Laboratory staff who dispense small volumes all day need an adjustable single-channel pipette for 2 to 20 µL. It takes disposable tips, and only the tip touches the sample. Holding a plunger down while waiting tires the thumb and spoils the dose. This pipette must therefore stay at zero with the thumb off, then draw at an even, adjustable speed when another finger starts it. It must also work as an ordinary pipette. The user sets and reads the volume by hand and can secure the setting against knocks.

It is a premium instrument, so accuracy and feel come before cost. The maker moulds and turns small precision parts. Assembly is by hand at benches, and every instrument is weighed and adjusted once before shipping. Moulds must serve for years.

The tip is the maker's own: cylindrical bore 5.5 mm, rim 7.3 mm across, rim 5.5 mm above its depth stop.

| Need | Target or limit |
|---|---|
| Yearly volume | 20,000 |
| Error at 20 µL (ISO 8655-2) | within ±0.2 µL |
| Readable step | 0.05 µL or finer |
| Extra air to clear the tip | at least 3 µL |
| Draw time, full volume | adjustable, below 1 s to above 2 s |
| Thumb force, to zero / to the end | 10 N / 15 N at most |
| Finger force to start the draw | 15 N at most |
| Thumb force to eject a tip | 8 N at most |
| Secured setting resists | 60 N mm |
| Hard push on plunger or ejector | 30 N without damage |
| Lower end enters | 13 mm tube, to 50 mm above the tip's rim |
| Length, mass | 270 mm, 140 g at most |
| Cleaning | outside wiped with 70% ethanol; parts that enter tubes come off without tools for 121 °C steam |

---

## What the numbers ask for

An error of 0.2 µL is 1% of the full volume, so the piston's two end positions matter most. Two springs and several seals share the thumb's 15 N. Whatever holds the plunger at zero must beat the return spring, yet let go to one finger.

## Turning 20 µL into a thumb stroke

A thin piston moves an air cushion. The cushion stretches under the liquid's weight, so I sweep about 20.5 µL to draw 20.

| Choice | Options | Result |
|---|---|---|
| Piston | 1.0 mm | 26 mm stroke, 30 with the blow-out: too far for a thumb |
| | 2.0 mm | 6.5 mm stroke; a 0.05 mm error costs 0.16 µL |
| | **1.32 mm** | 15 mm stroke; 0.05 mm costs 0.07 µL |
| Hold at zero | hook that sets the zero | 0.1 mm of wear shifts the dose 0.14 µL |
| | **magnet, with a separate seat for zero** | the latch's own play stays out of the dose |
| Slow the draw | throttle the sample's airway | must meter 20 µL of moist air, and the liquid lags the plunger |
| | **separate air cylinder** | meters 106 mm² × 15 mm = 1,590 µL of clean air |

The piston's area is 1.368 mm². With an M8 × 0.75 volume screw, one turn sweeps 1.368 × 0.75 = 1.026 µL and draws 1 µL. Twenty turns run from zero to full, and the counter needs no odd ratio.

The plunger rod's hexagon slides through the screw. Turning the button turns the screw and moves the upper stop, a brass bush inside it. That bush is also the calibration: 0.5 mm a turn, or 0.68 µL.

## One zero, latched or not

Home is where the damper piston on the rod meets a brass stop member, whose flange is sprung up against a seat in the frame. The thumb feels the blow-out spring's 3.7 N preload as a step. Another 3 mm of travel expels 3 × 1.368 = 4.1 µL.

At the bottom the damper piston all but touches a ring magnet in a steel pot. Released, piston, stop member and magnet rise together until the flange is back on the same seat. The return spring holds them there, so latched and unlatched zero agree. I estimate the magnet's pull at 15 N, against 6.4 N from the return spring.

The frame holds both this seat and the volume screw's nut, about 35 mm apart in one moulding. Acetal grows more than the steel rod: 35 × 94 × 10⁻⁶ × 10 K = 0.033 mm, or 0.045 µL per 10 K. I accept that for a piece that also serves as cylinder, counter cage and lock socket.

## Letting go with one finger

The trigger's nose wedges under a 35° cone on the button and lifts it 1.25 mm. A 20° cone would push more easily, but needs about twice the nose travel. Magnet less spring plus seal drag is about 10 N along the rod. With friction of 0.15 in cone and guides, that comes to about 13 N at the finger, for an instant.

## Braking the rise

The damper piston's cup seal lets air out on the way down and seals on the way up. Air then enters only through a vee groove in a slider, 0.25 mm deep at the fast end and less than half that at the slow end. The damper piston is solid, so little air is enclosed at home (about 57 mm³, half a millimetre of stroke) and braking sets in early. Short draws still largely escape it: the nose lifts the first 1.25 mm at the finger's own speed, which is 1.7 µL of a 2 µL draw. That lift must shrink towards the 0.35 mm at which the magnet lets go.

## Reading and securing the volume

Three drums show tens, units and fiftieths: 0.02 µL a mark. Pinions carry between them. A clamp screw from the side would push the volume screw over, so a slit collet grips it all round. The collet is keyed to the frame, so locking can't drag the setting. Sixty degrees on the lock's wings closes it.

## The end that enters tubes

The tip seals on a nearly cylindrical barrel and bottoms on a shoulder. The ejector collar rests 1.5 mm above the rim and travels 9 mm, which takes it 2 mm past that shoulder. Its thin steel arm lies close along the shaft, then cranks out to a pushrod in the handle's rear.

For cleaning, a sprung clip frees the arm and a hand nut frees the shaft. The piston, spring and seal are tipped out first, as the polyethylene seal softens too near 121 °C.

## Pieces and how they are made

Volume justifies moulds with slides and unscrewing cores where they save pieces. A single cavity makes 20,000 shots a year, or 40,000 for digit drums and pinions; mould steel and guaranteed life are still to be fixed with the toolmaker.

| Pieces | Material | Process and what it asks |
|---|---|---|
| Handle, coupling nut | PC-ABS | moulded; draft, openings along a slide, unscrewing core in the nut |
| Frame | POM | moulded with slides and an unscrewing core; cylinder reamed |
| Shaft | PVDF | moulded in a one-piece cavity, so no parting line crosses the tip seat |
| Drums, collet, trigger, slider, ejector button, piston cap, seal retainer, guide bush | POM | moulded; even walls |
| Pinions, volume lock, plunger button | PA6 | moulded |
| Window, button cap | PC | moulded |
| Piston seal | HDPE | moulded; thin lip |
| Plunger rod, volume screw, pushrod | 303 stainless | turned; the screw's hexagon is broached |
| Damper piston, magnet holder | 430 stainless | turned; must be magnetic |
| Stop member, fixed nut, calibration bush | brass | turned |
| Piston | 316 stainless | turned, ground, polished |
| Ejector arm, collar | 304 stainless | stamped and formed, then welded |
| Release clip | 301 spring steel | stamped; bend radius four thicknesses |
| Springs; pinion pin | 304 stainless | coiled; cold-formed |

Magnet, cup seals, O-rings, E-clip, screw, nut and washer are bought in standard sizes.

## Putting it together

1. Press the fixed nut into the frame. Add drums, pinions, pin, collet, volume screw and calibration bush.
2. Gauge stop members over their full length, and magnet holders from the foot's upper face to the pot's rim, both to 0.001 mm. Pair them so that the stop member is the longer by 0.04 to 0.10 mm. Pass the rod, with its damper piston, up through the screw. Follow with stop member, blow-out spring and magnet holder.
3. Lay slider and window in the handle, lower the frame in and fix it with one screw.
4. Fit lock, trigger and ejector rod.
5. Load the shaft with seal, spring and piston, and hold it with the nut. Snap the arm on.
6. Fit the button and weigh draws. To adjust, take the button off and turn the bush with a tube key. Snap the cap in last.

## Check against the brief

| Target | Verdict |
|---|---|
| 20 µL ± 0.2 | to be tested by weighing |
| Readable step | met, 0.02 µL |
| Extra air | met, 4.1 µL |
| Stays at zero | to be tested; estimated 15 N against 6.4 |
| Ordinary use | open: the thumb alone works to the first stop, but a full blow-out latches and the trigger must free it; the buyer is to be asked whether that will do |
| Draw time | to be tested; estimated 0.5 to 3 s |
| Even draw | missed at small volumes until the trigger's lift shrinks; at large ones not shown: spring less drag falls from 4.4 to 2.4 N over the stroke, so the speed along it must be worked out |
| Thumb force | to be tested; about 8 N to zero, 13 N to the end |
| Finger force | to be tested; about 13 N, 14.5 N at the smallest magnet gap |
| Ejection force | to be tested; about 6 N |
| Secured setting | to be tested; 110 N × 0.2 × 4 mm = 88 N mm |
| 30 N push | plunger met: 12 MPa under the rod's hexagon (the steels yield above 200), 10 MPa where the nylon button sits on the rod (about 40 when moist), 1 MPa on the handle's shoulder (about 50); ejector arm's weld to be tested |
| 13 mm tube | met, 10.6 mm with the ejector pressed |
| Length, mass | met, 240 mm and 120 g |
| Steam | to be tested; tip seat size after repeated cycles |
| Ethanol | to be tested; the pressed-in PC window is under stress |
| Premium cost | not costed |

Two further weak spots remain. The gap at the rim of the magnet's pot is only 0.05 mm, set by two turned lengths. I estimate that 0.05 mm more drops the pull to 11 N, and 0.04 mm less takes the finger force to 19 N, over the limit. So the bench pairs stop member and magnet holder by measured length, which keeps the gap between 0.04 and 0.10 mm: at 0.04 mm the finger then needs about 13 + 6 × 0.01 / 0.04 = 14.5 N, so near the limit that a pair with that gap must be measured too. Second, the return spring has only 4.4 N at the top of the stroke, against perhaps 2 N of seal drag. If the drag comes to more than the spring gives, the plunger will stall. Both are to be measured on first samples.

design.py (build123d, millimetres) builds the pieces and their assembly, and ends with product, the parts list, where each made piece names the folder of its shop programs. Its other words: bodies: what moves as one, the first standing still; joins: how the copies of a body hold; joints: a tree, each at 0 in the pose drawn; stops: copies that meet at the end of a range; couples: gears, screws, belts and cables; followers: pushed along until they touch; springs: their two ends; order: each copy with the way it comes from, and how far; show: about six seconds of the product at work; stands: false if it is held, hung or bolted down; pushed: stays until it is moved on; yearly: how many are made in a year; spec: the ratings, loads, sizes and flows of such a product; turn: leaves its place by turning. Part 1 of 2:

FILE: design.py
"""Latching air-displacement pipette, 2 to 20 microlitres.

The pieces are drawn upright: Z is the plunger's axis, with 0 at the handle's lower face, and the finger hook points to -X.
"""
from functools import cache
from math import acos, degrees, radians, tan

from build123d import *


DRAFT = tan(radians(0.55))
BASE = (Align.CENTER, Align.CENTER, Align.MIN)

# Metering: a turn sweeps 1.026 microlitres and draws 1, as the air cushion stretches; drawn at the full setting
PISTON_D, PISTON_L, CAP_Z, CAP_H = 1.32, 33, 1.6, 1
SCREW_D, PITCH, TURNS = 8, 0.75, 20  # M8 x 0.75
STROKE, BLOWOUT = PITCH * TURNS, 3  # above and below home
ROD_D = 3
HEX_AF, SEAT_D, SEAT_PRESS = 3.5, 3.2, 0.024
ROD_END, ROD_TOP, FLAT_L, FLAT_X = 0.8, 113.2, 5.5, 1.05
STUD_D, STUD_PITCH, STUD_L = 2, 0.4, 5.3  # M2
NUT_Z, NUT_H, NUT_D, NUT_SEAT, NUT_NECK = 41, 8, 10.5, 6.5, 9.4
SCREW_L, SCREW_BORE, HEX_L, RELIEF_D, RELIEF_W, HEAD_D, HEAD_H = 45, 4.5, 6, 7, 1.5, 8.8, 1
BUSH_D, BUSH_H, BUSH_PITCH, BUSH_SLOT = 5, 5, 0.5, 1  # M5 x 0.5
KEY_W, KEY_H, KEY_R = 2, 3, 3.1
SEAL_Z, SEAL_R, LIP_D, LIP_R, LIP_L, SEAT_R, RETAINER_H = -29, 3.7, 1.31, 1.02, 1.2, 3.1, 1.2  # the piston seal
THREAD_L = STROKE + NUT_H - 1
SCREW_TOP = NUT_Z + SCREW_L
HEX_TOP = SCREW_TOP - BUSH_H

# Home is where the damper piston meets the stop member: the first stop, and the latched zero.
# The magnet waits at the end of the blow-out; it holds with 15 N against the return spring's 6.4, and lets go after 0.35 of lift.
BORE_D, CYLINDER_R, CYLINDER_END, HOME_SEAT, HOME = 12, 8, 2.6, 12.4, 20
DAMPER_D, DAMPER_H, LAND, GROOVE_D, GROOVE_W = 11.7, 5, 1.5, 9, 2.3
STOP_D, SKIRT_D, FLANGE_D, FLANGE_H, STOP_BORE = 11.8, 11.2, 13.6, 1, 8
HOLDER_D, FOOT_H, HOLDER_GROOVE_D, HOLDER_GROOVE_Z, GLAND_D, GUIDE_H = 7.94, 0.8, 5, 4.4, 6, 1.5
MAGNET_D, MAGNET_BORE, MAGNET_H, RECESS, POLE_GAP = 7, 3.5, 3, 0.05, 0.05
DAMPER_Z = HOME + STROKE
STOP_Z = CYLINDER_END + FOOT_H + BLOWOUT
POLE_Z = HOME - BLOWOUT - POLE_GAP
MAGNET_Z = POLE_Z - RECESS - MAGNET_H
GLAND_Z = MAGNET_Z - GUIDE_H - GROOVE_W

# Counter
CAGE_Z, RING_R, RING_ROOT, RING_PITCH = 49, 7.5, 6.2, 5.4
PINION_X, PIN_D, PIN_L, CARRIED = 9.8, 2, 20, 18
ROOF_Z = CAGE_Z + 3 * RING_PITCH + 0.1

# Lock and button: 250 N mm on the wings close the collet with 110 N, and it holds the screw with 90 N mm
SOCKET_Z, SOCKET_TOP, SOCKET_R = 67, 84, 8.7
LOCK_THREAD, LOCK_PITCH, LOCK_STARTS, LOCK_GRIP, LOCK_TURN = 14, 1.5, 2, 9, 60  # M14 x Ph3 P1.5
COLLET_R, COLLET_SLOPE, LUG_W, LOCK_ROOM = 4.75, tan(radians(15)), 2, 0.7
COLLET_H = SCREW_TOP - HEAD_H - STROKE - SOCKET_Z
LOCK_TOP, LOCK_R, WING_R = 101, 10.1, 14.2
BUTTON_Z, BUTTON_H, BUTTON_R, CAP_R, FLUTES = 106.7, 19, 10, 6.5, 24
STEM_R, TIP_R, WEDGE, BUTTON_FLOOR = 5.7, 2.6, 35, 8.5

# Handle: half outlines from front to back
FOOT = [(-12, 0), (-10.4, 6), (-6, 10.4), (0, 12), (6, 10.9), (13, 8.3), (19, 5.6), (22.9, 3.2), (24.3, 0)]
NECK = [(-12.5, 0), (-10.8, 6.3), (-6.2, 10.9), (0, 12.6), (7, 12.2), (15, 10.8), (22.5, 8.8), (27.5, 5.2), (29.3, 0)]
HOOK = [(-30.5, 0), (-28, 7.5), (-21, 13.5), (-10, 16.7), (1, 15.3), (8, 11.8), (12.5, 7.8), (15, 4), (16, 0)]
FLARE = [(85, 0), (88, 0.04), (90.5, 0.14), (92.3, 0.32), (93.4, 0.6), (94.1, 0.92)]  # height, share of the way from neck to hook
RIM, CREST = [(94.25, 0.965), (94.5, 0.99), (94.8, 1)], [(-0.75, 1), (-0.4, 0.988), (-0.15, 0.96), (0, 0.9)]  # the same, round the rim and under the sloping top
SHOULDER_Z, NECK_X, TOP_Z, TOP_SLOPE = FLARE[0][0], 11.6, 96.6, 3.5
SPIGOT_D, SPIGOT_L, SPIGOT_PITCH = 19, 8, 1  # M19 x 1, whose 17.9 core passes the shaft's flange
LEDGE_Z, LEDGE_R, KEYWAY_W, DECK_Z, DECK_TOP, FIXING_X, BOSS_H = 8, 9.6, 7.6, 23.5, 26, 13.4, 7.5
WINDOW_Z, WINDOW_W, WINDOW_H = 57, 7, 17
SLOT_Z, SLOT_H, SLOT_ENDS = 19.3, 5.6, (-56, 29)  # degrees from the -Y side toward the back
TAB_AT, TAB_HALF, SLIDER_R = 3, 6, 8.15
PORT_D, O_RING_BORE, O_RING_CORD, VALVE_POCKET, VALVE_GAP = 0.8, 2, 1.5, 5.8, 1.22
THROTTLE, THROTTLE_ANGLE = 0.25, 30

# Trigger
PIVOT_X, PIVOT_Z, TRIGGER_SWING, NOSE_W = -8.7, 70.5, 11, 5
CHEEK_X, BARB_X, NOSE_X = 2.4, 3, 5.5  # from the pivot, once pressed, when the nose has lifted the button 1.25
TRIGGER_W, SILL_Z, TRIGGER_TOP = 15, 71.7, 93.3
TRIGGER_ROWS = [(72, -12.7, -9.9), (76, -15.4, -11.5), (81, -17.6, -13.3), (87, -20.1, -15.3), (93.5, -23.6, -18.2)]  # height, crown, side crease
PEG_Z, PEG_ROOT, PEG_SEAT = 80, -15.1, -8.5

# Shaft: the maker's own cylindrical tip (bore 5.5, rim 7.3) seals on the barrel above the shoulder, and bottoms on that shoulder.
# The slim nose below it touches nothing, and only fills the tip's dead air.
TIP_SHOULDER, TIP_DEPTH, TIP_GAP = -104, 5.5, 1.5
TIP_RIM = TIP_SHOULDER + TIP_DEPTH
SHAFT = [(7.8, -8.4), (7.9, -8), (8.75, -8), (8.75, -10.5), (8, -10.5), (7.8, -30), (4.6, -32), (4, -60), (3.15, -61.5),
         (2.72, TIP_SHOULDER + 0.2), (2.5, TIP_SHOULDER), (2, TIP_SHOULDER), (1.75, -113.4), (1.35, -114)]
AIRWAY = [(0.55, -114), (0.43, -103.5), (1.65, SEAL_Z + 1.65 - SEAT_R)]  # 0.28 ml of dead air

# Ejector: the collar rests just above the tip's rim, and pushes it 2 past the shoulder
EJECT = TIP_GAP + TIP_DEPTH + 2
EJECTOR_X, PUSHROD_END, PUSHROD_TOP, SKIRT_Z = 18.8, 1, 93, 83
CLIP_T, CLIP_GROOVE = 0.6, 2.3  # DIN 6799
THRUST_Z, CATCH_Z, CATCH_R, CATCH_W, CATCH_TOP = 86, 4, 0.9, 1.5, 12.5
ARM_T, COLLAR_R, SLEEVE_R, SLEEVE_L, LEAF_T = 0.7, 3.1, 1.55, 7, 0.3
CLIP_Z = DECK_Z - CLIP_T
ARM_TOP = CLIP_Z - 0.06
# The arm's channel: height, x of its floor, inner radius, depth
ARM = [(-86, 3.1, 3.1, 1.7), (-64, 3.8, 3.1, 1.9), (-58, 4.8, 3.1, 1.7), (-40.5, 5.4, 3.1, 1.6), (-38.5, 5.8, 3.1, 1.7),
       (-36, 6.8, 3.1, 1.8), (-5, 19.5, 3.1, 3), (-3, 20.15, 3.1, 3), (-1, 20.35, 3, 2.9), (14, 20.35, 1.55, 1.5), (ARM_TOP, 20.35, 1.55, 1.5)]
COLLAR_H, COLLAR_EDGE = ARM[0][0] - TIP_RIM - TIP_GAP, [(-4, 5), (-1, 7.6), (0.6, 9.1), (1.3, 11.1)]
LEAF_X, LEAF_TOP, LEAF_W, LEAF_BEND = EJECTOR_X - SLEEVE_R - LEAF_T / 2, ARM_TOP - 0.5, 4.8, 4 * LEAF_T
TAB_X, TAB_W, TAB_TOP, TAB_END, EYE_W, EYE_H = 15.2, 12, -1.5, -7, 2.7, 2.8  # the clip's finger tab and its eye
LEAF_IN = LEAF_X + (SLEEVE_R - CATCH_R) * (1 + CATCH_W / (CATCH_TOP - CATCH_Z))
LEAF = [(LEAF_X, LEAF_TOP), (LEAF_X, CATCH_TOP), (LEAF_IN, CATCH_Z - CATCH_W), (TAB_X, 0), (TAB_X, TAB_END)]

# Coil springs: wire, outside, active coils, free length, fitted length
SPRINGS = {"return": (0.6, 10.2, 9.5, 61, CAP_Z - CAP_H - SEAL_Z - RETAINER_H),  # 4.4 N at the top, against 2 N of seal drag
           "blowout": (0.7, 13.2, 2.5, 16.5, HOME_SEAT - FLANGE_H - CYLINDER_END - FOOT_H),  # 3.7 to 4.9 N
           "trigger": (0.4, 4, 5, 8.6, PEG_SEAT - PEG_ROOT),
           "ejector": (0.4, 4.2, 50, 76, THRUST_Z - DECK_TOP)}  # 1.3 to 2 N


def turned(*profile, mode=Mode.ADD, start=0, arc=360):
    """Revolves an outline of (radius, z) about Z."""
    with BuildSketch(Plane.XZ.rotated((0, 0, start))) as outline:
        Polygon(*profile, align=None)
    return revolve(outline.sketch, Axis.Z, arc, mode=mode)


def taper(plane, *rows, mode=Mode.ADD):
    """A drafted block through rectangles of (offset from the plane, u0, u1, v0, v1)."""
    faces = [plane.offset(at) * Face(Wire.make_polygon([(u0, v0), (u1, v0), (u1, v1), (u0, v1)])) for at, u0, u1, v0, v1 in rows]
    return loft(faces, ruled=True, mode=mode)


def oval(half, z):
    """A smooth section of the handle, from its half outline."""
    points = half + [(x, -y) for x, y in half[-2:0:-1]]
    return Face(Wire([Edge.make_spline([Vector(x, y, z) for x, y in points[5:] + points[:5]], periodic=True)]))


def dee(z, front, half, back, r):
    """A section of the ejector's room or button: flat in front, narrowing to a round back."""
    with BuildSketch(Plane.XY.offset(z)) as section:
        with BuildLine():
            side = Line((front, half), (back - 0.8 * r, r))
            TangentArc(side @ 1, (back - 0.8 * r, -r), tangent=side % 1)
            Polyline((back - 0.8 * r, -r), (front, -half), (front, half))
        make_face()
        fillet(section.vertices().group_by(Axis.X)[0], 1.2)
    return section.sketch.face()


def teeth(z, height, tip, width, count, start=0, span=360):
    """Round-tipped counter teeth."""
    with BuildSketch(Plane.XY.offset(z)) as wheel:
        with PolarLocations(tip - 1.2, count, start, span):
            SlotOverall(2.4, width)
    extrude(wheel.sketch, height)


def flared(share):
    return [(x + (u - x) * share, y + (v - y) * share) for (x, y), (u, v) in zip(NECK, HOOK)]


def bore_r(z):
    return LEDGE_R + (z - LEDGE_Z) * DRAFT


def handle_grip():
    with BuildPart() as grip:
        loft([oval([(0.985 * x, 0.975 * y) for x, y in FOOT], 0), oval(FOOT, 0.4), oval(NECK, SHOULDER_Z)], ruled=True)
    return grip.part


def handle_head():
    """The handle's top, which flares into the finger hook."""
    top = Pos(0, 0, TOP_Z) * Rot(0, TOP_SLOPE, 0)
    with BuildPart() as head:
        flare = [oval(flared(share), z) for z, share in FLARE]
        loft(flare)
        loft([flare[-1], *(oval(flared(share), z) for z, share in RIM), *(top * oval(flared(share), z) for z, share in CREST)], ruled=True)
        with BuildSketch(Plane.XZ) as step:
            Polygon((NECK_X, 84), (NECK_X - 0.15, 95), (6, 96.8), (6, 101), (35, 101), (35, 84), align=None)
            fillet(step.vertices().sort_by_distance((NECK_X, 95))[0], 3)
        extrude(amount=20, both=True, mode=Mode.SUBTRACT)
        for z, grow in ((96, 0), (100, 0.3)):  # label recess
            with BuildSketch(Plane.XY.offset(z)):
                with Locations((-20.5, 0)):
                    Ellipse(5 + grow, 7.5 + grow)
        loft(mode=Mode.SUBTRACT)
    return head.part


@cache
def handle_outside():
    """Grip, hook and threaded spigot, with the slider's slot and scale."""
    grip, z0, z1 = handle_grip(), SLOT_Z - SLOT_H / 2, SLOT_Z + SLOT_H / 2
    with BuildPart() as marks:  # from minus to plus
        for x, w, h in ((-8, 0.6, 2.6), (-4.8, 0.6, 1), (-1.5, 0.6, 1.2), (2, 0.6, 1.4), (7.5, 0.6, 2.4), (7.5, 2.4, 0.6)):
            with Locations((x, -10, SLOT_Z - 6.4)):
                Box(w, 8, h)
        scale(grip, 0.965, about=(0, 0, SLOT_Z), mode=Mode.SUBTRACT)
    with BuildPart() as edge:  # rounds the shoulder behind the neck
        taper(Plane.XY, (SHOULDER_Z - 1.2, NECK_X + 0.2, 35, -20, 20), (SHOULDER_Z + 0.1, NECK_X + 0.2, 35, -20, 20))
        loft([oval([(NECK_X + (x - NECK_X) * (1 + size) / 2, y * size) for x, y in NECK], SHOULDER_Z + z) for z, size in ((-1.2, 1.01), (-0.35, 0.98), (0.1, 0.91))], ruled=True, mode=Mode.SUBTRACT)
    with BuildPart() as outside:
        add(grip)
        add([marks.part, edge.part], mode=Mode.SUBTRACT)
        turned((0, 1), (SPIGOT_D / 2, 1), (SPIGOT_D / 2, 0.8 - SPIGOT_L), (8.6, -SPIGOT_L), (0, -SPIGOT_L))
        turned((9, z0), (9.9, z0), (14, z0 - 2), (14, z1 + 0.8), (9.9, z1), (9, z1), start=SLOT_ENDS[0] - 90, arc=SLOT_ENDS[1] - SLOT_ENDS[0], mode=Mode.SUBTRACT)
        taper(Plane.XZ, (8.9, 4, 7.8, z0 - 0.1, z1 + 0.1), (12.2, 4, 10, z0 - 1.8, z1 + 0.7), mode=Mode.SUBTRACT)
        add(handle_head())
    return outside.part


def upper_room():
    """The frame's bore and keyway, and the ejector's room above the deck"""
    rest, half = SKIRT_Z - EJECT, KEYWAY_W / 2
    with BuildPart() as room:
        turned((0, -SPIGOT_L), (6, -SPIGOT_L), (6.1, CYLINDER_END), (8.05, CYLINDER_END), (8.1, LEDGE_Z), (LEDGE_R, LEDGE_Z), (bore_r(100), 100), (0, 100))
        loft([dee(DECK_TOP, 12.3, 7, 23.8, 4.3), dee(rest, 11.8, 8.2, 26.2, 6)])
        loft([dee(rest, 11.75, 8.6, 27.2, 6.6), dee(86, 11.65, 8.72, 27.3, 6.7)])
        taper(Plane.XY, (DECK_TOP, 5, 14, 0.2 - half, half - 0.2), (100, 5, 14, -half - 0.5, half + 0.5))
        for x, d in ((EJECTOR_X, ROD_D + 0.2), (FIXING_X, 2.4)):
            with Locations((x, 0, DECK_Z)):
                Cylinder(d / 2, DECK_TOP - DECK_Z, align=BASE)
    return room.part


def lower_room():
    with BuildPart() as room:
        loft([dee(-1, 10.8, 7.5, 23, 3.6), dee(DECK_Z, 11.1, 7.15, 22.75, 3.35)])
    return room.part


def front_openings():
    """For the trigger, and the bevelled one for the window."""
    t, w, z0, z1 = TRIGGER_W / 2 + 0.2, WINDOW_W / 2, WINDOW_Z - WINDOW_H / 2, WINDOW_Z + WINDOW_H / 2
    with BuildPart() as openings:
        taper(Plane.YZ, (-5, -t, t, SILL_Z, TRIGGER_TOP + 0.1), (-32, -t - 0.3, t + 0.3, SILL_Z - 0.3, TRIGGER_TOP + 0.37))
        taper(Plane.YZ, (-8, -w, w, z0, z1), (-11, -w, w, z0, z1), (-13, -w - 2, w + 2, z0 - 3, z1 + 2), (-32, -w - 3, w + 3, z0 - 4, z1 + 3))
    return openings.part


def make_handle():
    with BuildPart() as handle:
        add(handle_outside())
        add([upper_room(), lower_room(), front_openings()], mode=Mode.SUBTRACT)
    return handle.part


def make_coupling_nut():
    with BuildPart() as nut:
        with BuildSketch(Plane.XZ):
            with BuildLine():
                Spline((12, -0.3), (11.8, -5), (11.1, -9.5), (9.9, -13), (8.8, -15))
                Polyline((8.8, -15), (8.1, -15), (8.15, -10.5), (8.95, -10.5), (8.95, -8.3), (SPIGOT_D / 2, -7.8), (SPIGOT_D / 2, -0.3), (12, -0.3))
            make_face()
        revolve(axis=Axis.Z)
        with Locations((0, 0, -7.5)), PolarLocations(10.95, 8, 27):  # finger dimples
            add(Rot(0, 10.5, 0) * Pos(8, 0, -7) * Solid.make_cylinder(8, 14), mode=Mode.SUBTRACT)
    return nut.part


def make_shaft():
    with BuildPart() as shaft:
        turned(*SHAFT, *AIRWAY, (SEAT_R, SEAL_Z), (5.7, SEAL_Z), (5.9, SHAFT[0][1]))  # the return spring seats the O-ring in a 45 degree cone
    return shaft.part


def make_piston():
    r = PISTON_D / 2
    with BuildPart() as piston:
        turned((0, 0), (r - 0.15, 0), (r, 0.4), (r, PISTON_L - 2), (r - 0.15, PISTON_L - 2), (r - 0.15, PISTON_L - 1.2), (r, PISTON_L - 1.2), (r, PISTON_L), (0, PISTON_L))
    return piston.part


def make_piston_cap():
    r, dimple = PISTON_D / 2, ROD_END - CAP_Z
    with BuildPart() as cap:  # its dimple centres it on the rod
        turned((0, dimple), (1.2, dimple), (1.6, 0), (5.3, 0), (5.3, -CAP_H), (4.5, -CAP_H), (4.3, -2.4), (1.9, -2.4), (1.8, -7),
               (r, -7), (r, -4), (r - 0.15, -4), (r - 0.15, -3.2), (r, -3.2), (r, -2), (0, -2))
    return cap.part


def make_piston_seal():
    with BuildPart() as seal:  # the O-ring keeps its thin lip on the piston
        turned((0.75, 0.8), (SEAL_R, 0.8), (SEAL_R, 0), (LIP_R, 0), (LIP_R - 0.02, -LIP_L), (LIP_D / 2, -LIP_L), (LIP_D / 2, 0.3 - LIP_L))
    return seal.part


def make_seal_retainer():
    with BuildPart() as retainer:  # its funnel leads the piston into the seal
        turned((0.75, 0.8), (SEAL_R + 0.1, 0.8), (SEAL_R + 0.1, 0), (5.55, 0), (5.55, RETAINER_H), (4.5, RETAINER_H), (4.3, 3.8), (3.7, 3.8), (0.75, 1.4))
    return retainer.part


def make_frame(drilled=True):
    """Damper cylinder, counter cage and lock socket in one"""
    r, half, seat, ledge, key = BORE_D / 2, KEYWAY_W / 2 - 0.1, NUT_Z + NUT_SEAT, PIVOT_Z - 1.02, LUG_W / 2 + 0.03
    with BuildPart() as gland:  # its floor follows the slider, so that the valve seat is squeezed evenly, 19 % at most
        with Locations(Plane((0, 0, SLOT_Z), z_dir=(0, -1, 0))):
            add(make_tube(VALVE_POCKET, O_RING_BORE + 0.05, SLIDER_R))
        Cylinder(SLIDER_R - VALVE_GAP, NUT_Z, align=BASE, mode=Mode.SUBTRACT)
    with BuildPart() as frame:
        turned((0, CYLINDER_END), (CYLINDER_R, CYLINDER_END), (CYLINDER_R, seat - 0.5), (9.7, seat - 0.5), (9.7, SOCKET_Z), (SOCKET_R, SOCKET_Z),
               (SOCKET_R, SOCKET_TOP), (0, SOCKET_TOP))
        for start in (35, 240):  # pads that centre it in the handle
            turned((8, SOCKET_TOP - 2), (10.15, SOCKET_TOP - 2), (10.15, SOCKET_TOP), (8, SOCKET_TOP), start=start, arc=85)
        taper(Plane.YZ, (-7.5, -2.6, 2.6, 67.8, ledge), (-9.6, -2.6, 2.6, 67.8, ledge))  # ledge under the trigger's knuckle
        taper(Plane.XY, (40, -12, -CYLINDER_R - 0.05, -9, 9), (67.8, -12, -CYLINDER_R - 0.05, -9, 9), mode=Mode.SUBTRACT)  # flat behind the window
        taper(Plane.YZ, (-10, -7.8, 7.8, CAGE_Z, ROOF_Z), (0, -7.7, 7.7, CAGE_Z, ROOF_Z), (10, -7.8, 7.8, CAGE_Z, ROOF_Z), mode=Mode.SUBTRACT)
        for z0, z1 in ((seat - 0.5, CAGE_Z), (ROOF_Z, SOCKET_Z)):  # pinion lugs, which key the frame
            taper(Plane.YZ, (7, -half, half, z0, z1), (12.2, 0.05 - half, half - 0.05, z0, z1))
        for z0, z1 in ((CAGE_Z, CAGE_Z + 1), (CAGE_Z + 1.2 + 2 * RING_PITCH, ROOF_Z)):
            with Locations((PINION_X, 0, z0)):
                Cylinder(1.9, z1 - z0, align=BASE)
        taper(Plane.YZ, (7, -2.3, 2.3, DECK_TOP, DECK_TOP + BOSS_H), (FIXING_X, -2.2, 2.2, DECK_TOP, DECK_TOP + BOSS_H))  # screw boss
        with Locations((FIXING_X, 0, DECK_TOP)):
            Cylinder(2.2, BOSS_H, align=BASE)
        taper(Plane.YZ, (PIVOT_X + 1.1, -2.7, 2.7, ledge, 74.5), (-11, -2.8, 2.8, ledge, 74.6), mode=Mode.SUBTRACT)  # seat of the trigger's knuckle
        taper(Plane.YZ, (-3, -key, key, ROOF_Z, ledge), (-11, -key - 0.1, key + 0.1, ROOF_Z, ledge), mode=Mode.SUBTRACT)  # keys the collet, and clears the knuckle's gate
        with Locations(Plane((PEG_SEAT, 0, PEG_Z), z_dir=(-1, 0, 0))):  # seat of the trigger spring
            Cylinder(3, 1.8)
            Cylinder(2.15, 2, align=BASE, mode=Mode.SUBTRACT)
        add(gland.part, mode=Mode.SUBTRACT)
        turned((0, CYLINDER_END), (7.05, CYLINDER_END), (6.95, HOME_SEAT), (r + 0.25, HOME_SEAT), (r - 0.15, HOME_SEAT + 0.9), (r - 0.45, seat - 5),
               (NUT_D / 2 - 0.04, seat - 4.8), (NUT_D / 2 - 0.04, seat), (NUT_NECK / 2 + 0.1, seat), (NUT_NECK / 2 + 0.05, CAGE_Z), (4.15, ROOF_Z), (4.2, SOCKET_Z), (6.1, SOCKET_Z),
               (6.18, SOCKET_TOP - LOCK_GRIP), (LOCK_THREAD / 2, SOCKET_TOP - LOCK_GRIP), (LOCK_THREAD / 2, SOCKET_TOP), (0, SOCKET_TOP), mode=Mode.SUBTRACT)
        if drilled:
            turned((0, 0), (r, 0), (r, NUT_Z), (0, NUT_Z + 0.6 * r), mode=Mode.SUBTRACT)
            with Locations(Plane((0, 0, SLOT_Z), z_dir=(0, -1, 0))):
                Cylinder(PORT_D / 2, SLIDER_R, align=BASE, mode=Mode.SUBTRACT)
            with Locations((PINION_X, 0, seat - 1)):
                Cylinder(PIN_D / 2 - 0.025, 22, align=BASE, mode=Mode.SUBTRACT)
            with Locations((FIXING_X, 0, DECK_TOP)):
                Cylinder(0.85, BOSS_H, align=BASE, mode=Mode.SUBTRACT)
    return frame.part


def make_fixed_nut():
    r, neck = NUT_D / 2, NUT_NECK / 2
    with BuildPart() as nut:  # knurled outside
        turned((SCREW_D / 2, 0), (r, 0), (r, NUT_SEAT - 0.4), (r - 0.15, NUT_SEAT), (neck, NUT_SEAT), (neck, NUT_H), (SCREW_D / 2, NUT_H))
    return nut.part


KEYWAY_END = CAGE_Z + KEY_H + STROKE - NUT_Z - KEY_W / 2 + 0.3  # its end stays clear of the key


def make_volume_screw():
    r, top, head = SCREW_D / 2, SCREW_L, HEAD_D / 2
    with BuildPart() as screw:  # its head lands flat on the collet at zero
        turned((0, 0), (r - 0.5, 0), (r, 0.5), (r, top - HEAD_H), (head, top - HEAD_H), (head, top - 0.3), (head - 0.3, top), (BUSH_D / 2, top), (BUSH_D / 2, top - 7),
               (SCREW_BORE / 2, top - 7), (SCREW_BORE / 2, HEX_L), (0, HEX_L - 0.3 * SCREW_BORE))
        with Locations((0, 0, THREAD_L)):  # thread relief
            add(make_tube(2 * SCREW_D, RELIEF_D, RELIEF_W), mode=Mode.SUBTRACT)
        with BuildSketch():
            RegularPolygon(HEX_AF / 2 + 0.05, 6, major_radius=False)
        extrude(amount=HEX_L + 1, mode=Mode.SUBTRACT)
        with BuildSketch(Plane.YZ.offset(KEY_R)):
            SlotCenterToCenter(2 * KEYWAY_END, KEY_W, rotation=90)
        extrude(amount=2, mode=Mode.SUBTRACT)
    return screw.part


def make_calibration_bush():
    r = BUSH_D / 2
    with BuildPart() as bush:  # the upper stop
        turned((1.55, 0), (r - 0.3, 0), (r, 0.3), (r, BUSH_H), (1.55, BUSH_H))
        with Locations((0, 0, BUSH_H)):
            Box(2 * BUSH_D, BUSH_SLOT, 1.6, mode=Mode.SUBTRACT)
    return bush.part


def make_plunger_rod():
    r, seat, shoulder, stud, end = ROD_D / 2, (SEAT_D + SEAT_PRESS) / 2, DAMPER_Z + DAMPER_H, STUD_D / 2, ROD_TOP + STUD_L
    with BuildPart() as rod:
        turned((0, ROD_END), (r - 0.4, ROD_END), (r, ROD_END + 0.8), (r, shoulder - 3.9), (seat, shoulder - 3.4), (seat, shoulder), (r, shoulder),
               (r, ROD_TOP), (stud, ROD_TOP), (stud, end - 0.3), (stud - 0.3, end), (0, end))  # stud for the button's nut
        with BuildSketch(Plane.XY.offset(shoulder)):
            RegularPolygon(HEX_AF / 2, 6, major_radius=False)
        extrude(amount=HEX_TOP - shoulder)
        with Locations((FLAT_X + 1, 0, ROD_TOP)):
            Box(2, 4, 2 * FLAT_L, mode=Mode.SUBTRACT)
    return rod.part


def make_button():
    h, flat, hole = BUTTON_H, ROD_TOP - FLAT_L - BUTTON_Z, ROD_D / 2 + 0.03
    with BuildPart() as button:
        with BuildSketch(Plane.XZ) as outline:  # the trigger's nose wedges under its cone, which is steep enough to push a held trigger back
            Polygon((0, 0), (TIP_R, 0), (STEM_R, (STEM_R - TIP_R) * tan(radians(WEDGE))), (5.85, h - 4.5), (BUTTON_R, h - 4), (BUTTON_R - 0.1, h - 0.8), (CAP_R, h),
                    (CAP_R, h - 0.5), (CAP_R + 0.2, h - 0.85), (CAP_R + 0.2, h - 1.5), (5.5, h - 1.5), (4, h - 4), (3.8, BUTTON_FLOOR), (0, BUTTON_FLOOR), align=None)
            for corner, radius in (((5.85, h - 4.5), 2), ((BUTTON_R, h - 0.8), 1.2)):
                fillet(outline.vertices().sort_by_distance(corner)[0], radius)
        revolve(axis=Axis.Z)
        with Locations((0, 0, h - 2)), PolarLocations(BUTTON_R + 0.5, FLUTES, 180 / FLUTES):
            Cone(1, 1.12, 6, mode=Mode.SUBTRACT)
        with BuildSketch(Plane.XY.offset(flat)):  # D-hole, which slips on the rod's flat
            Circle(hole)
            split(bisect_by=Plane.YZ.offset(FLAT_X + 0.03), keep=Keep.BOTTOM)
        extrude(amount=FLAT_L, mode=Mode.SUBTRACT)
        Cylinder(hole, 2 * flat, mode=Mode.SUBTRACT)
        Cylinder(STUD_D / 2 + 0.05, h, align=BASE, mode=Mode.SUBTRACT)
    return button.part


def make_button_cap():
    r = CAP_R - 0.1
    with BuildPart() as cap:
        with BuildSketch(Plane.XZ):
            with BuildLine():
                Polyline((0, 2.2), (0, 0), (r, 0), (r, 1.3))
                TangentArc((0, 2.2), (r, 1.3), tangent=(1, 0))
            make_face()
        revolve(axis=Axis.Z)
        for start in (80, 260):  # nubs that snap into the button
            turned((r - 0.5, 0), (r, 0), (r + 0.27, 0.6), (r, 1.05), (r - 0.5, 1.05), start=start, arc=20)
        with Locations((-r, 0, 0)):  # notch to prise it out by
            Box(1, 2, 6, mode=Mode.SUBTRACT)
    return cap.part


def make_button_nut():
    with BuildPart() as nut:
        with BuildSketch():
            RegularPolygon(2, 6, major_radius=False)
        extrude(amount=1.6)
        Cylinder(1.8, 2.2, align=BASE)
        Cylinder(STUD_D / 2, 2.2, align=BASE, mode=Mode.SUBTRACT)
    return nut.part


def make_damper_piston():
    r, root = DAMPER_D / 2, GROOVE_D / 2
    with BuildPart() as piston:  # also the magnet's keeper; solid, so that the damper holds little air at home
        turned((SEAT_D / 2, 0), (r - 0.2, 0), (r, 0.2), (r, LAND), (root, LAND), (root, LAND + GROOVE_W), (r, LAND + GROOVE_W), (r, DAMPER_H), (SEAT_D / 2, DAMPER_H))
    return piston.part


def make_stop_member():
    r, root, bore, under, groove = STOP_D / 2, GROOVE_D / 2, STOP_BORE / 2, HOME_SEAT - FLANGE_H, HOME - LAND
    with BuildPart() as member:  # the blow-out spring holds its flange on the frame's home seat
        turned((bore + 0.2, STOP_Z), (SKIRT_D / 2, STOP_Z), (SKIRT_D / 2, under), (FLANGE_D / 2, under), (FLANGE_D / 2, HOME_SEAT), (r, HOME_SEAT),
               (r, groove - GROOVE_W), (root, groove - GROOVE_W), (root, groove), (r, groove), (r, HOME), (bore, HOME), (bore, STOP_Z + 0.35))
    return member.part


def make_magnet_holder():
    r, root, pot, foot, groove = HOLDER_D / 2, HOLDER_GROOVE_D / 2, MAGNET_D / 2 + 0.05, CYLINDER_END + FOOT_H, CYLINDER_END + HOLDER_GROOVE_Z
    with BuildPart() as holder:  # latched, it rises with the plunger; freed, the blow-out spring takes it down again
        turned((1.7, CYLINDER_END), (FLANGE_D / 2, CYLINDER_END), (FLANGE_D / 2, foot), (r, foot), (r, groove), (root, groove), (root, groove + GROOVE_W), (r, groove + GROOVE_W),
               (r, POLE_Z), (pot, POLE_Z), (pot, MAGNET_Z), (GLAND_D / 2, MAGNET_Z), (GLAND_D / 2, GLAND_Z), (1.7, GLAND_Z))
    return holder.part


def make_tube(outside, inside, length):
    with BuildPart() as tube:
        Cylinder(outside / 2, length, align=BASE)
        Cylinder(inside / 2, length, align=BASE, mode=Mode.SUBTRACT)
    return tube.part


def make_guide_bush():
    with BuildPart() as bush:
        turned((1.6, -GUIDE_H), (2.92, -GUIDE_H), (2.94, 0), (1.62, 0))
    return bush.part


def make_cup_seal(inside, outside):
    """A pneumatic U-cup as fitted, lips toward +Z"""
    a, b = inside / 2, outside / 2
    with BuildPart() as seal:
        turned((a + 0.1, 0), (b - 0.15, 0), (b + 0.05, 1.8), (b - 0.3, 2), (b - 0.6, 0.8), (a + 0.6, 0.8), (a + 0.3, 2), (a - 0.05, 1.8))
    return seal.part


def make_o_ring(bore, cord):
    with BuildPart() as ring:
        Torus((bore + cord) / 2, cord / 2)
    return ring.part


def counter_ring(ticks, driven):
    """A digit drum. Two teeth and a notch on top carry once a turn; twenty teeth below take the carry."""
    with BuildPart() as ring:
        turned((4.1, 0), (RING_ROOT, 0), (RING_ROOT, 1.1), (RING_R, 1.1), (RING_R, 4.3), (RING_ROOT, 4.3), (RING_ROOT, RING_PITCH - 0.05), (4.15, RING_PITCH - 0.05))
        if driven:
            teeth(0, 1.1, RING_R - 0.02, 1, 20, 9)
        teeth(4.3, 0.9, RING_R - 0.02, 1, 2, CARRIED - 9, 36)
        taper(Plane.YZ.rotated((0, 0, CARRIED)), (RING_ROOT + 0.02, -0.5, 0.5, 3.1, 6), (RING_R + 0.1, -0.72, 0.72, 3.1, 6), mode=Mode.SUBTRACT)
        with Locations((0, 0, 1.1)), PolarLocations(RING_R, ticks):
            Box(0.4, 0.3, 0.9, align=BASE, mode=Mode.SUBTRACT)
    return ring.part


def make_digit_ring():
    return counter_ring(10, True)


def make_fine_ring():
    with BuildPart() as ring:
        add(counter_ring(50, False))  # 0.02 microlitres a tick
        with BuildSketch(Plane.YZ.offset(KEY_R + 0.1)) as key:
            Rectangle(KEY_W - 0.15, KEY_H, align=(Align.CENTER, Align.MIN))
            fillet(key.vertices().group_by(Axis.Y)[-1], 0.9)
        extrude(amount=1.5)
    return ring.part


def make_carry_pinion():
    with BuildPart() as pinion:
        Cylinder(1.9, RING_PITCH - 0.05, align=BASE)
        teeth(2.3, 3, 3.4, 0.85, 4, 45)  # the long teeth ride on the drum between carries
        teeth(3.7, 1.6, 3.4, 0.85, 4)
        Cylinder(PIN_D / 2 + 0.1, RING_PITCH, align=BASE, mode=Mode.SUBTRACT)
    return pinion.part


def make_window():
    w, h = WINDOW_W / 2 - 0.1, WINDOW_H / 2 - 0.1
    with BuildPart() as window:
        taper(Plane.YZ, (-CYLINDER_R - 0.1, -w, w, -h - 2, h + 2), (-9.3, -w, w, -h - 2, h + 2))  # tabs behind the wall
        u, v = WINDOW_W / 2 + 0.04, WINDOW_H / 2 + 0.04
        taper(Plane.YZ, (-8.5, -u, u, -v, v), (-10.4, -u, u, -v, v))  # pressed in, so that it stays while the frame goes by
    return window.part


def collet_r(height):
    return COLLET_R + (COLLET_H - height) * COLLET_SLOPE


def make_brake_collet():
    bore = SCREW_D / 2 - 0.01
    with BuildPart() as collet:  # a slit cone, keyed so that locking can't drag the screw
        turned((bore, 0), (collet_r(0), 0), (COLLET_R, COLLET_H), (bore, COLLET_H))
        with Locations((COLLET_R, 0, 0)):
            Box(3, 1.2, COLLET_H, align=BASE, mode=Mode.SUBTRACT)
        taper(Plane.XY, (-1.4, -5.4, -4.2, -LUG_W / 2, LUG_W / 2), (0, -5.4, -4.2, -LUG_W / 2, LUG_W / 2))
    return collet.part


def make_volume_lock():
    lip, r, end, throat = SCREW_TOP + 0.25, LOCK_THREAD / 2, SOCKET_Z + LOCK_ROOM, COLLET_H + 0.3
    with BuildPart() as lock:
        turned((collet_r(LOCK_ROOM), end), (6, end), (6, 75.5), (r, 76.4), (r, 85.5), (8.3, 86.3), (8.3, 95.3), (LOCK_R, 95.3), (LOCK_R, LOCK_TOP - 0.6), (LOCK_R - 0.6, LOCK_TOP),
               (7.3, LOCK_TOP), (6.8, LOCK_TOP - 0.5), (6.65, lip + 1.4), (3.2, lip + 1.4), (3.2, lip), (HEAD_D / 2 + 0.12, lip), (collet_r(throat), SOCKET_Z + throat))  # it ends on the collet's cone
        with BuildPart() as wings:
            with Locations((0, WING_R - 1.7, LOCK_TOP - 0.2), (0, 1.7 - WING_R, LOCK_TOP - 0.2)):
                Box(3.4, 3.4, 5.6)
            fillet(wings.edges(), 0.7)
            with Locations((0, LOCK_R, LOCK_TOP - 1.6), (0, -LOCK_R, LOCK_TOP - 1.6)):
                Box(2.8, 3, 2.4)
        with BuildSketch(Plane.XY.offset(89.6)):  # slot for the trigger's nose, with 30 degrees to spare past tight
            with PolarLocations(7, 4, 180 - LOCK_TURN, LOCK_TURN + 30, endpoint=True):
                Rectangle(8, NOSE_W + 0.04)
        extrude(amount=5, mode=Mode.SUBTRACT)
    return lock.part


def trigger_section(z, crown, crease, wall):
    w, back = TRIGGER_W / 2 - wall, -4 + wall
    with BuildSketch(Plane.XY.offset(z)) as section:
        with BuildLine():
            ThreePointArc((crease + wall / 2, 0.3 - w), (crown + wall, 0), (crease + wall / 2, w - 0.3))
            Polyline((crease + wall / 2, w - 0.3), (back, w), (back, -w), (crease + wall / 2, 0.3 - w))
        make_face()
    return section.sketch.face()


def make_trigger():
    pressed = Plane((PIVOT_X, 0, PIVOT_Z)).rotated((0, -TRIGGER_SWING, 0))  # upright once the trigger is pressed home
    side = Plane(pressed.origin, x_dir=pressed.x_dir, z_dir=(0, -1, 0))
    seat, top = Plane((PEG_ROOT, 0, PEG_Z), z_dir=(1, 0, 0)), TRIGGER_TOP - PIVOT_Z - 0.1
    with BuildPart() as hollow:
        loft([trigger_section(*row, 1.4) for row in TRIGGER_ROWS])
        split(bisect_by=pressed.offset(top - 1.5), keep=Keep.BOTTOM)
        split(bisect_by=Plane.XY.offset(SILL_Z + 1.8))
        with Locations(seat):
            Cylinder(2.2, 4, align=(Align.CENTER, Align.CENTER, Align.MAX), mode=Mode.SUBTRACT)
    with BuildPart() as trigger:
        loft([trigger_section(*row, 0) for row in TRIGGER_ROWS])
        split(bisect_by=pressed.offset(top), keep=Keep.BOTTOM)
        split(bisect_by=Plane(pressed.origin, z_dir=pressed.x_dir).offset(CHEEK_X), keep=Keep.BOTTOM)
        add(hollow.part, mode=Mode.SUBTRACT)
        with Locations(pressed * Pos(-PIVOT_X, 0)):
            Cylinder(SOCKET_R + 0.25, 60, mode=Mode.SUBTRACT)
        with BuildSketch(side):  # knuckle, and nose with its stop shoulder
            Circle(1)
            Polygon((-0.7, 0), (0.8, 0), (0.8, 2.75), (-0.85, 3), align=None)
            Polygon((-8, top - 1.4), (-0.3, top - 2.7), (NOSE_X, top - 1.5), (NOSE_X, top), (BARB_X + 0.13, top + 0.6), (BARB_X, top), (-8, top), align=None)
            with Locations((NOSE_X, top - 0.75)):
                Circle(0.75)
        extrude(amount=NOSE_W / 2, both=True)
        with BuildPart(seat):  # the spring's peg, which ends the swing
            Cone(1.4, 1, 7, align=BASE)
            split(bisect_by=Plane(pressed.origin, z_dir=pressed.x_dir).offset(PEG_SEAT - PIVOT_X), keep=Keep.BOTTOM)
    return trigger.part


def make_rate_slider():
    z0, z1, h = LEDGE_Z + 0.1, SLOT_Z + 4, SLOT_H / 2 - 0.1
    with BuildPart() as slider:
        turned((SLIDER_R, z0), (LEDGE_R - 0.05, z0), (bore_r(z1) - 0.05, z1), (SLIDER_R + 0.5, z1), (SLIDER_R, z1 - 1.2), start=-80, arc=160)
        turned((9, SLOT_Z - h), (10.6, SLOT_Z - h), (11.9, SLOT_Z - h + 0.3), (11.9, SLOT_Z + h - 0.3), (10.6, SLOT_Z + h), (9, SLOT_Z + h), start=-TAB_HALF, arc=2 * TAB_HALF)
        # the throttle: a vee too narrow for the rubber to enter, 0.25 deep over the seat when fast (0.5 s a stroke) and 0.12 when slow (3 s)
        mouth = 0.4 * tan(radians(THROTTLE_ANGLE / 2))
        groove = turned((0, -mouth), (SLIDER_R - 0.4, -mouth), (SLIDER_R, 0), (SLIDER_R - 0.4, mouth), (0, mouth), mode=Mode.PRIVATE)
        add(Rot(0, 0, -15) * Pos(THROTTLE, 0, SLOT_Z) * groove, mode=Mode.SUBTRACT)
    return slider.part


def make_ejector_button():
    slope = Plane((NECK_X, 0, 96.8)).rotated((0, 9, 0))
    with BuildPart() as hollow:
        loft([dee(SKIRT_Z, 13.5, 6.6, 25.5, 4.85), dee(98, 13.8, 6.25, 25.1, 4.55)])
        split(bisect_by=slope.offset(-1.8), keep=Keep.BOTTOM)
    with BuildPart() as button:
        loft([dee(SKIRT_Z, 12, 8.3, 26.95, 6.35), dee(98, 12.3, 7.95, 26.55, 6.05)])
        split(bisect_by=slope, keep=Keep.BOTTOM)
        fillet(button.faces().sort_by(Axis.Z)[-1].edges(), 1)
        add(hollow.part, mode=Mode.SUBTRACT)
        with Locations((EJECTOR_X, 0, THRUST_Z)):  # its boss seats the spring
            Cone(2.55, 2.7, 8.5, align=BASE)
            Cylinder(ROD_D / 2 - 0.03, PUSHROD_TOP - THRUST_Z, align=BASE, mode=Mode.SUBTRACT)
    return button.part


def make_pushrod():
    r, top = ROD_D / 2, CLIP_Z + CLIP_T + 0.05
    with BuildPart() as rod:  # knurled in its button; the release clip hooks over its square shoulder
        turned((0, PUSHROD_END), (0.6, PUSHROD_END), (r, CATCH_Z - 0.8), (r, CATCH_Z), (CATCH_R, CATCH_Z), (CATCH_R, CATCH_Z + CATCH_W), (r, CATCH_TOP),
               (r, PUSHROD_TOP - 0.5), (r - 0.3, PUSHROD_TOP), (0, PUSHROD_TOP))
        turned((CLIP_GROOVE / 2, CLIP_Z), (2, CLIP_Z), (2, top), (CLIP_GROOVE / 2, top), mode=Mode.SUBTRACT)
    return rod.part


def channel(z, floor, r, depth):
    """A section of the ejector arm."""
    with BuildSketch(Plane.XY.offset(z)) as section:
        with BuildLine():
            angles = {radius: degrees(acos((r - depth) / radius)) for radius in (r, r + ARM_T)}
            inner, outer = (CenterArc((floor - r, 0), radius, -angle, 2 * angle) for radius, angle in angles.items())
            Line(inner @ 0, outer @ 0)
            Line(inner @ 1, outer @ 1)
        make_face()
    return section.sketch.face()


def make_ejector_arm():
    with BuildPart() as arm:
        loft([channel(*row) for row in ARM], ruled=True)
        with Locations((EJECTOR_X - SLEEVE_R, 0, ARM_TOP)), GridLocations(0, 2 * SLEEVE_R + ARM_T, 1, 2):  # ears, which the clip closes to a socket
            Box(2 * SLEEVE_R - ARM[-1][3], ARM_T, SLEEVE_L, align=(Align.MIN, Align.CENTER, Align.MAX))
    return arm.part


def make_ejector_collar():
    """Curled apart and butt-welded to the arm, as the press leaves no undercut"""
    with BuildPart() as collar:
        add(make_tube(2 * (COLLAR_R + ARM_T), 2 * COLLAR_R, COLLAR_H))
        with BuildSketch(Plane.XZ):
            with BuildLine():
                Spline(*COLLAR_EDGE)
                Polyline(COLLAR_EDGE[-1], (-4, COLLAR_EDGE[-1][1]), COLLAR_EDGE[0])
            make_face()
        extrude(amount=5, both=True, mode=Mode.SUBTRACT)
        with Locations((-COLLAR_R, 0, 0)):  # seam
            Box(2, 0.1, 2 * COLLAR_H, mode=Mode.SUBTRACT)
    return collar.part


def make_release_clip():
    """Its eye locks on the pushrod; pressing the tab toward the shaft lifts it off."""
    with BuildPart() as clip:
        with BuildSketch(Plane.XZ):
            with BuildLine():
                FilletPolyline(*LEAF, radius=LEAF_BEND + LEAF_T / 2)
            trace(line_width=LEAF_T)
        extrude(amount=TAB_W, both=True)
        with BuildSketch(Plane.YZ):
            with Locations((0, TAB_TOP)):
                Rectangle(LEAF_W, LEAF_TOP - TAB_TOP, align=(Align.CENTER, Align.MIN))
                RectangleRounded(TAB_W, TAB_TOP - TAB_END, 1.5, align=(Align.CENTER, Align.MAX))
            with Locations((0, CATCH_Z + 0.2)):
                Rectangle(EYE_W, EYE_H, align=(Align.CENTER, Align.MAX), mode=Mode.SUBTRACT)
        extrude(amount=EJECTOR_X, mode=Mode.INTERSECT)
    return clip.part


def make_e_clip():
    with BuildPart() as clip:
        add(make_tube(6, CLIP_GROOVE, CLIP_T))
        with BuildSketch():
            Polygon((-0.9, 0), (0.9, 0), (1.3, 3), (-1.3, 3), align=None)
        extrude(amount=CLIP_T, mode=Mode.SUBTRACT)
    return clip.part


def make_pinion_pin():
    with BuildPart() as pin:  # knurled in the upper lug
        Cylinder(PIN_D / 2, PIN_L, align=BASE)
        chamfer(pin.edges().filter_by(GeomType.CIRCLE), 0.2)
    return pin.part


def make_frame_screw():
    with BuildPart() as screw:
        turned((0, -9.5), (0.2, -9.5), (1.1, -7.7), (1.1, 0), (2.1, 0), (2.1, 1), (1.4, 1.8), (0, 1.8))
    return screw.part


def make_spring(name):
    wire, outside, _, _, fitted = SPRINGS[name]
    return make_tube(outside, outside - 2 * wire, fitted)


POSE = Pos(0, 0, 16.8) * Rot(-90, 0, 0)


def on(z, x=0):
    return POSE * Pos(x, 0, z)


def at(x, y, z):
    return [round(v, 4) for v in (POSE * Pos(x, y, z)).position]


def way(x, y, z):
    return [round(v, 6) for v in (POSE * Pos(x, y, z)).position - POSE.position]

if __name__ == "__main__":
    flip, digit_ring, pinion, cup_seal = Rot(180, 0, 0), make_digit_ring(), make_carry_pinion(), make_cup_seal(GROOVE_D, BORE_D)
    o_ring = make_o_ring(O_RING_BORE, O_RING_CORD)
    assembly = Compound(children=[
        on(0) * make_handle(),  # Handle-1
        on(0) * make_frame(),  # Frame-1
        on(DECK_Z, FIXING_X) * flip * make_frame_screw(),  # Frame screw-1
        on(WINDOW_Z) * make_window(),  # Window-1
        on(0) * make_coupling_nut(),  # Coupling nut-1
        on(0) * make_shaft(),  # Shaft-1
        on(SEAL_Z - 0.6) * o_ring,  # Seal O-ring-1
        on(SEAL_Z) * make_piston_seal(),  # Piston seal-1
        on(SEAL_Z) * make_seal_retainer(),  # Seal retainer-1
        on(SEAL_Z + RETAINER_H) * make_spring("return"),  # Return spring-1
        on(CAP_Z - 2 - PISTON_L) * make_piston(),  # Piston-1
        on(CAP_Z) * make_piston_cap(),  # Piston cap-1
        on(CYLINDER_END + FOOT_H) * make_spring("blowout"),  # Blowout spring-1
        on(0) * make_stop_member(),  # Stop member-1
        on(HOME - LAND) * flip * cup_seal,  # Cup seal-1
        on(0) * make_magnet_holder(),  # Magnet holder-1
        on(CYLINDER_END + HOLDER_GROOVE_Z + GROOVE_W) * flip * make_cup_seal(HOLDER_GROOVE_D, STOP_BORE),  # Holder seal-1
        on(GLAND_Z + GROOVE_W) * flip * make_cup_seal(ROD_D, GLAND_D),  # Rod seal-1
        on(MAGNET_Z) * make_guide_bush(),  # Guide bush-1
        on(MAGNET_Z) * make_tube(MAGNET_D, MAGNET_BORE, MAGNET_H),  # Magnet-1
        on(0) * make_plunger_rod(),  # Plunger rod-1
        on(DAMPER_Z) * make_damper_piston(),  # Damper piston-1
        on(DAMPER_Z + LAND) * cup_seal,  # Cup seal-2
        on(BUTTON_Z) * make_button(),  # Plunger button-1
        on(BUTTON_Z + BUTTON_FLOOR) * make_tube(5, 2.2, 0.3),  # Button washer-1
        on(BUTTON_Z + BUTTON_FLOOR + 0.3) * make_button_nut(),  # Button nut-1
        on(BUTTON_Z + BUTTON_H - 1.5) * make_button_cap(),  # Button cap-1
        on(NUT_Z) * make_fixed_nut(),  # Fixed nut-1
        on(NUT_Z) * make_volume_screw(),  # Volume screw-1
        on(HEX_TOP) * make_calibration_bush(),  # Calibration bush-1
        on(CAGE_Z) * make_fine_ring(),  # Fine ring-1
        *[on(CAGE_Z + k * RING_PITCH) * digit_ring for k in (1, 2)],  # Digit ring
        *[on(CAGE_Z + 1 + k * RING_PITCH, PINION_X) * pinion for k in (0, 1)],  # Carry pinion
        on(SOCKET_Z - PIN_L, PINION_X) * make_pinion_pin(),  # Pinion pin-1
        on(SOCKET_Z) * make_brake_collet(),  # Brake collet-1
        on(0) * make_volume_lock(),  # Volume lock-1
        on(0) * make_trigger(),  # Trigger-1
        on(PEG_Z, PEG_ROOT) * Rot(0, 90, 0) * make_spring("trigger"),  # Trigger spring-1
        on(0) * Rot(0, 0, TAB_AT - 90) * make_rate_slider(),  # Rate slider-1
        on(SLOT_Z) * Pos(0, VALVE_GAP / 2 + 0.1 - SLIDER_R) * Rot(90, 0, 0) * o_ring,  # Valve seat-1
        on(0) * make_ejector_button(),  # Ejector button-1
        on(0, EJECTOR_X) * make_pushrod(),  # Pushrod-1
        on(CLIP_Z, EJECTOR_X) * make_e_clip(),  # E-clip-1
        on(DECK_TOP, EJECTOR_X) * make_spring("ejector"),  # Ejector spring-1
        on(0) * make_ejector_arm(),  # Ejector arm-1
        on(ARM[0][0] - COLLAR_H) * make_ejector_collar(),  # Ejector collar-1
        on(0) * make_release_clip(),  # Release clip-1
    ])


def made(folder, material, finish, **more):
    return {"folder": folder, "material": material, "finish": finish, **more}


def thread(male, d, pitch, z0, z1, **more):
    return {"male": male, "d": d, "pitch": pitch, "from": [0, 0, z0], "to": [0, 0, z1], **more}


def joint(name, kind, moves, x=0, z=0, parent="frame", **more):
    return {"name": name, "type": kind, "on": parent, "moves": moves, "at": at(x, 0, z), "axis": UP, **more}


def put(copy, side, travel):
    return {"put": [copy], "from": side, "travel": travel}


def act(name, joint, grip, place, by, *curve, source="worked"):
    return {"act": name, "joint": joint, "from": curve[0][0], "to": curve[-1][0], "grip": grip, "at": at(*place), "hold": "Handle-1", "by": by, "curve": curve, "source": source}


def group(name, first, *steps):
    return {"group": name, "steps": [{"put": [first]}, *steps]}


UP, DOWN, FRONT, BACK = way(0, 0, 1), way(0, 0, -1), way(-1, 0, 0), way(1, 0, 0)
POM, STEEL, GREEN, WHITE, BLACK = "acetal (POM)", "stainless steel", "#1a383d plastic", "white plastic", "black plastic"
BOTTOM = -STROKE - BLOWOUT
LATCHED = {"plunger": -STROKE, "latch": BLOWOUT}  # at home, with the damper piston on the magnet
SLOW, FAST = SLOT_ENDS[0] + TAB_HALF - TAB_AT, SLOT_ENDS[1] - TAB_HALF - TAB_AT
CROWN, WING = (0, 0, BUTTON_Z + BUTTON_H + 0.7), (0, 1.7 - WING_R, LOCK_TOP + 1)
DRAG = ["Return spring-1", ["Cup seal-2", "Frame-1"], ["Rod seal-1", "Plunger rod-1"], ["Piston seal-1", "Piston-1"]]
CONE = ["Brake collet-1", "Volume lock-1"]
NOSE = ["Plunger button-1", "Trigger-1"]

product = {
    "name": "Latching adjustable pipette, 2-20 µL",
    "yearly": 20000,
    "pieces": {
        "Handle": made("handle", "PC-ABS", GREEN, threads=[thread(True, SPIGOT_D, SPIGOT_PITCH, 0, -SPIGOT_L)]),
        "Frame": made("frame", POM, BLACK, threads=[thread(False, LOCK_THREAD, LOCK_PITCH, SOCKET_TOP, SOCKET_TOP - LOCK_GRIP, starts=LOCK_STARTS)]),
        "Window": made("window", "PC", "clear"),
        "Coupling nut": made("coupling_nut", "PC-ABS", GREEN, threads=[thread(False, SPIGOT_D, SPIGOT_PITCH, -0.3, -7.8)]),
        "Shaft": made("shaft", "PVDF", WHITE),
        "Piston seal": made("piston_seal", "HDPE", WHITE),
        "Seal retainer": made("seal_retainer", POM, WHITE),
        "Piston": made("piston", "stainless steel 316", STEEL),
        "Piston cap": made("piston_cap", POM, BLACK),
        "Stop member": made("stop_member", "brass C360", "brass"),
        "Magnet holder": made("magnet_holder", "stainless steel 430", STEEL),
        "Guide bush": made("guide_bush", POM, WHITE),
        "Plunger rod": made("plunger_rod", "stainless steel 303", STEEL, threads=[thread(True, STUD_D, STUD_PITCH, ROD_TOP + STUD_L, ROD_TOP + 1.2)]),
        "Damper piston": made("damper_piston", "stainless steel 430", STEEL),
        "Plunger button": made("button", "PA6", WHITE),
        "Button cap": made("button_cap", "PC", "clear"),
        "Fixed nut": made("fixed_nut", "brass C360", "brass", threads=[thread(False, SCREW_D, PITCH, 0, NUT_H)]),
        "Volume screw": made("volume_screw", "stainless steel 303", STEEL, threads=[thread(True, SCREW_D, PITCH, 0, STROKE + NUT_H - RELIEF_W), thread(False, BUSH_D, BUSH_PITCH, SCREW_L, SCREW_L - 7)]),
        "Calibration bush": made("calibration_bush", "brass C360", "brass", threads=[thread(True, BUSH_D, BUSH_PITCH, 0, BUSH_H)]),
        "Fine ring": made("fine_ring", POM, WHITE),
        "Digit ring": made("digit_ring", POM, WHITE),
        "Carry pinion": made("carry_pinion", "PA6", BLACK),
        "Pinion pin": made("pinion_pin", "stainless steel 304", STEEL),
        "Volume lock": made("volume_lock", "PA6", BLACK, threads=[thread(True, LOCK_THREAD, LOCK_PITCH, 76.4, 85.5, starts=LOCK_STARTS)]),
        "Brake collet": made("brake_collet", POM, WHITE),
        "Trigger": made("trigger", POM, WHITE),
        "Rate slider": made("rate_slider", POM, WHITE),
        "Ejector button": made("ejector_button", POM, WHITE),
        "Pushrod": made("pushrod", "stainless steel 303", STEEL),
        "Ejector arm": made("ejector_arm", "stainless steel 304", STEEL),
        "Ejector collar": made("ejector_collar", "stainless steel 304", STEEL),
        "Release clip": made("release_clip", "stainless spring steel 301", STEEL, flexible=True),
        **{f"{name.title()} spring": made(f"{name}_spring", "stainless steel 304", STEEL) for name in SPRINGS},
        "Magnet": {"bought": "ring magnet NdFeB N48 7 x 3.5 x 3", "finish": "nickel", "material": "magnet NdFeB", "grams": 0.65},
        "Cup seal": {"bought": "pneumatic U-cup lip seal 9 x 12 x 2 NBR, silicone greased", "finish": "black rubber", "material": "rubber NBR", "grams": 0.1},
        "Holder seal": {"bought": "pneumatic U-cup lip seal 5 x 8 x 2 NBR, silicone greased", "finish": "black rubber", "material": "rubber NBR", "grams": 0.06},
        "Rod seal": {"bought": "pneumatic U-cup lip seal 3 x 6 x 2 NBR, silicone greased", "finish": "black rubber", "material": "rubber NBR", "grams": 0.05},
        "Seal O-ring": {"bought": "ORING 2x1.5", "material": "rubber CR"},  # 50 Shore A
        "Valve seat": {"bought": "ORING 2x1.5"},  # runs dry
        "Button washer": {"bought": "ISO7089 M2"},
        "Button nut": {"bought": "ISO10511 M2"},
        "Frame screw": {"bought": "TAPPING 2.2x9.5"},
        "E-clip": {"bought": "DIN6799 2.3"},
    },
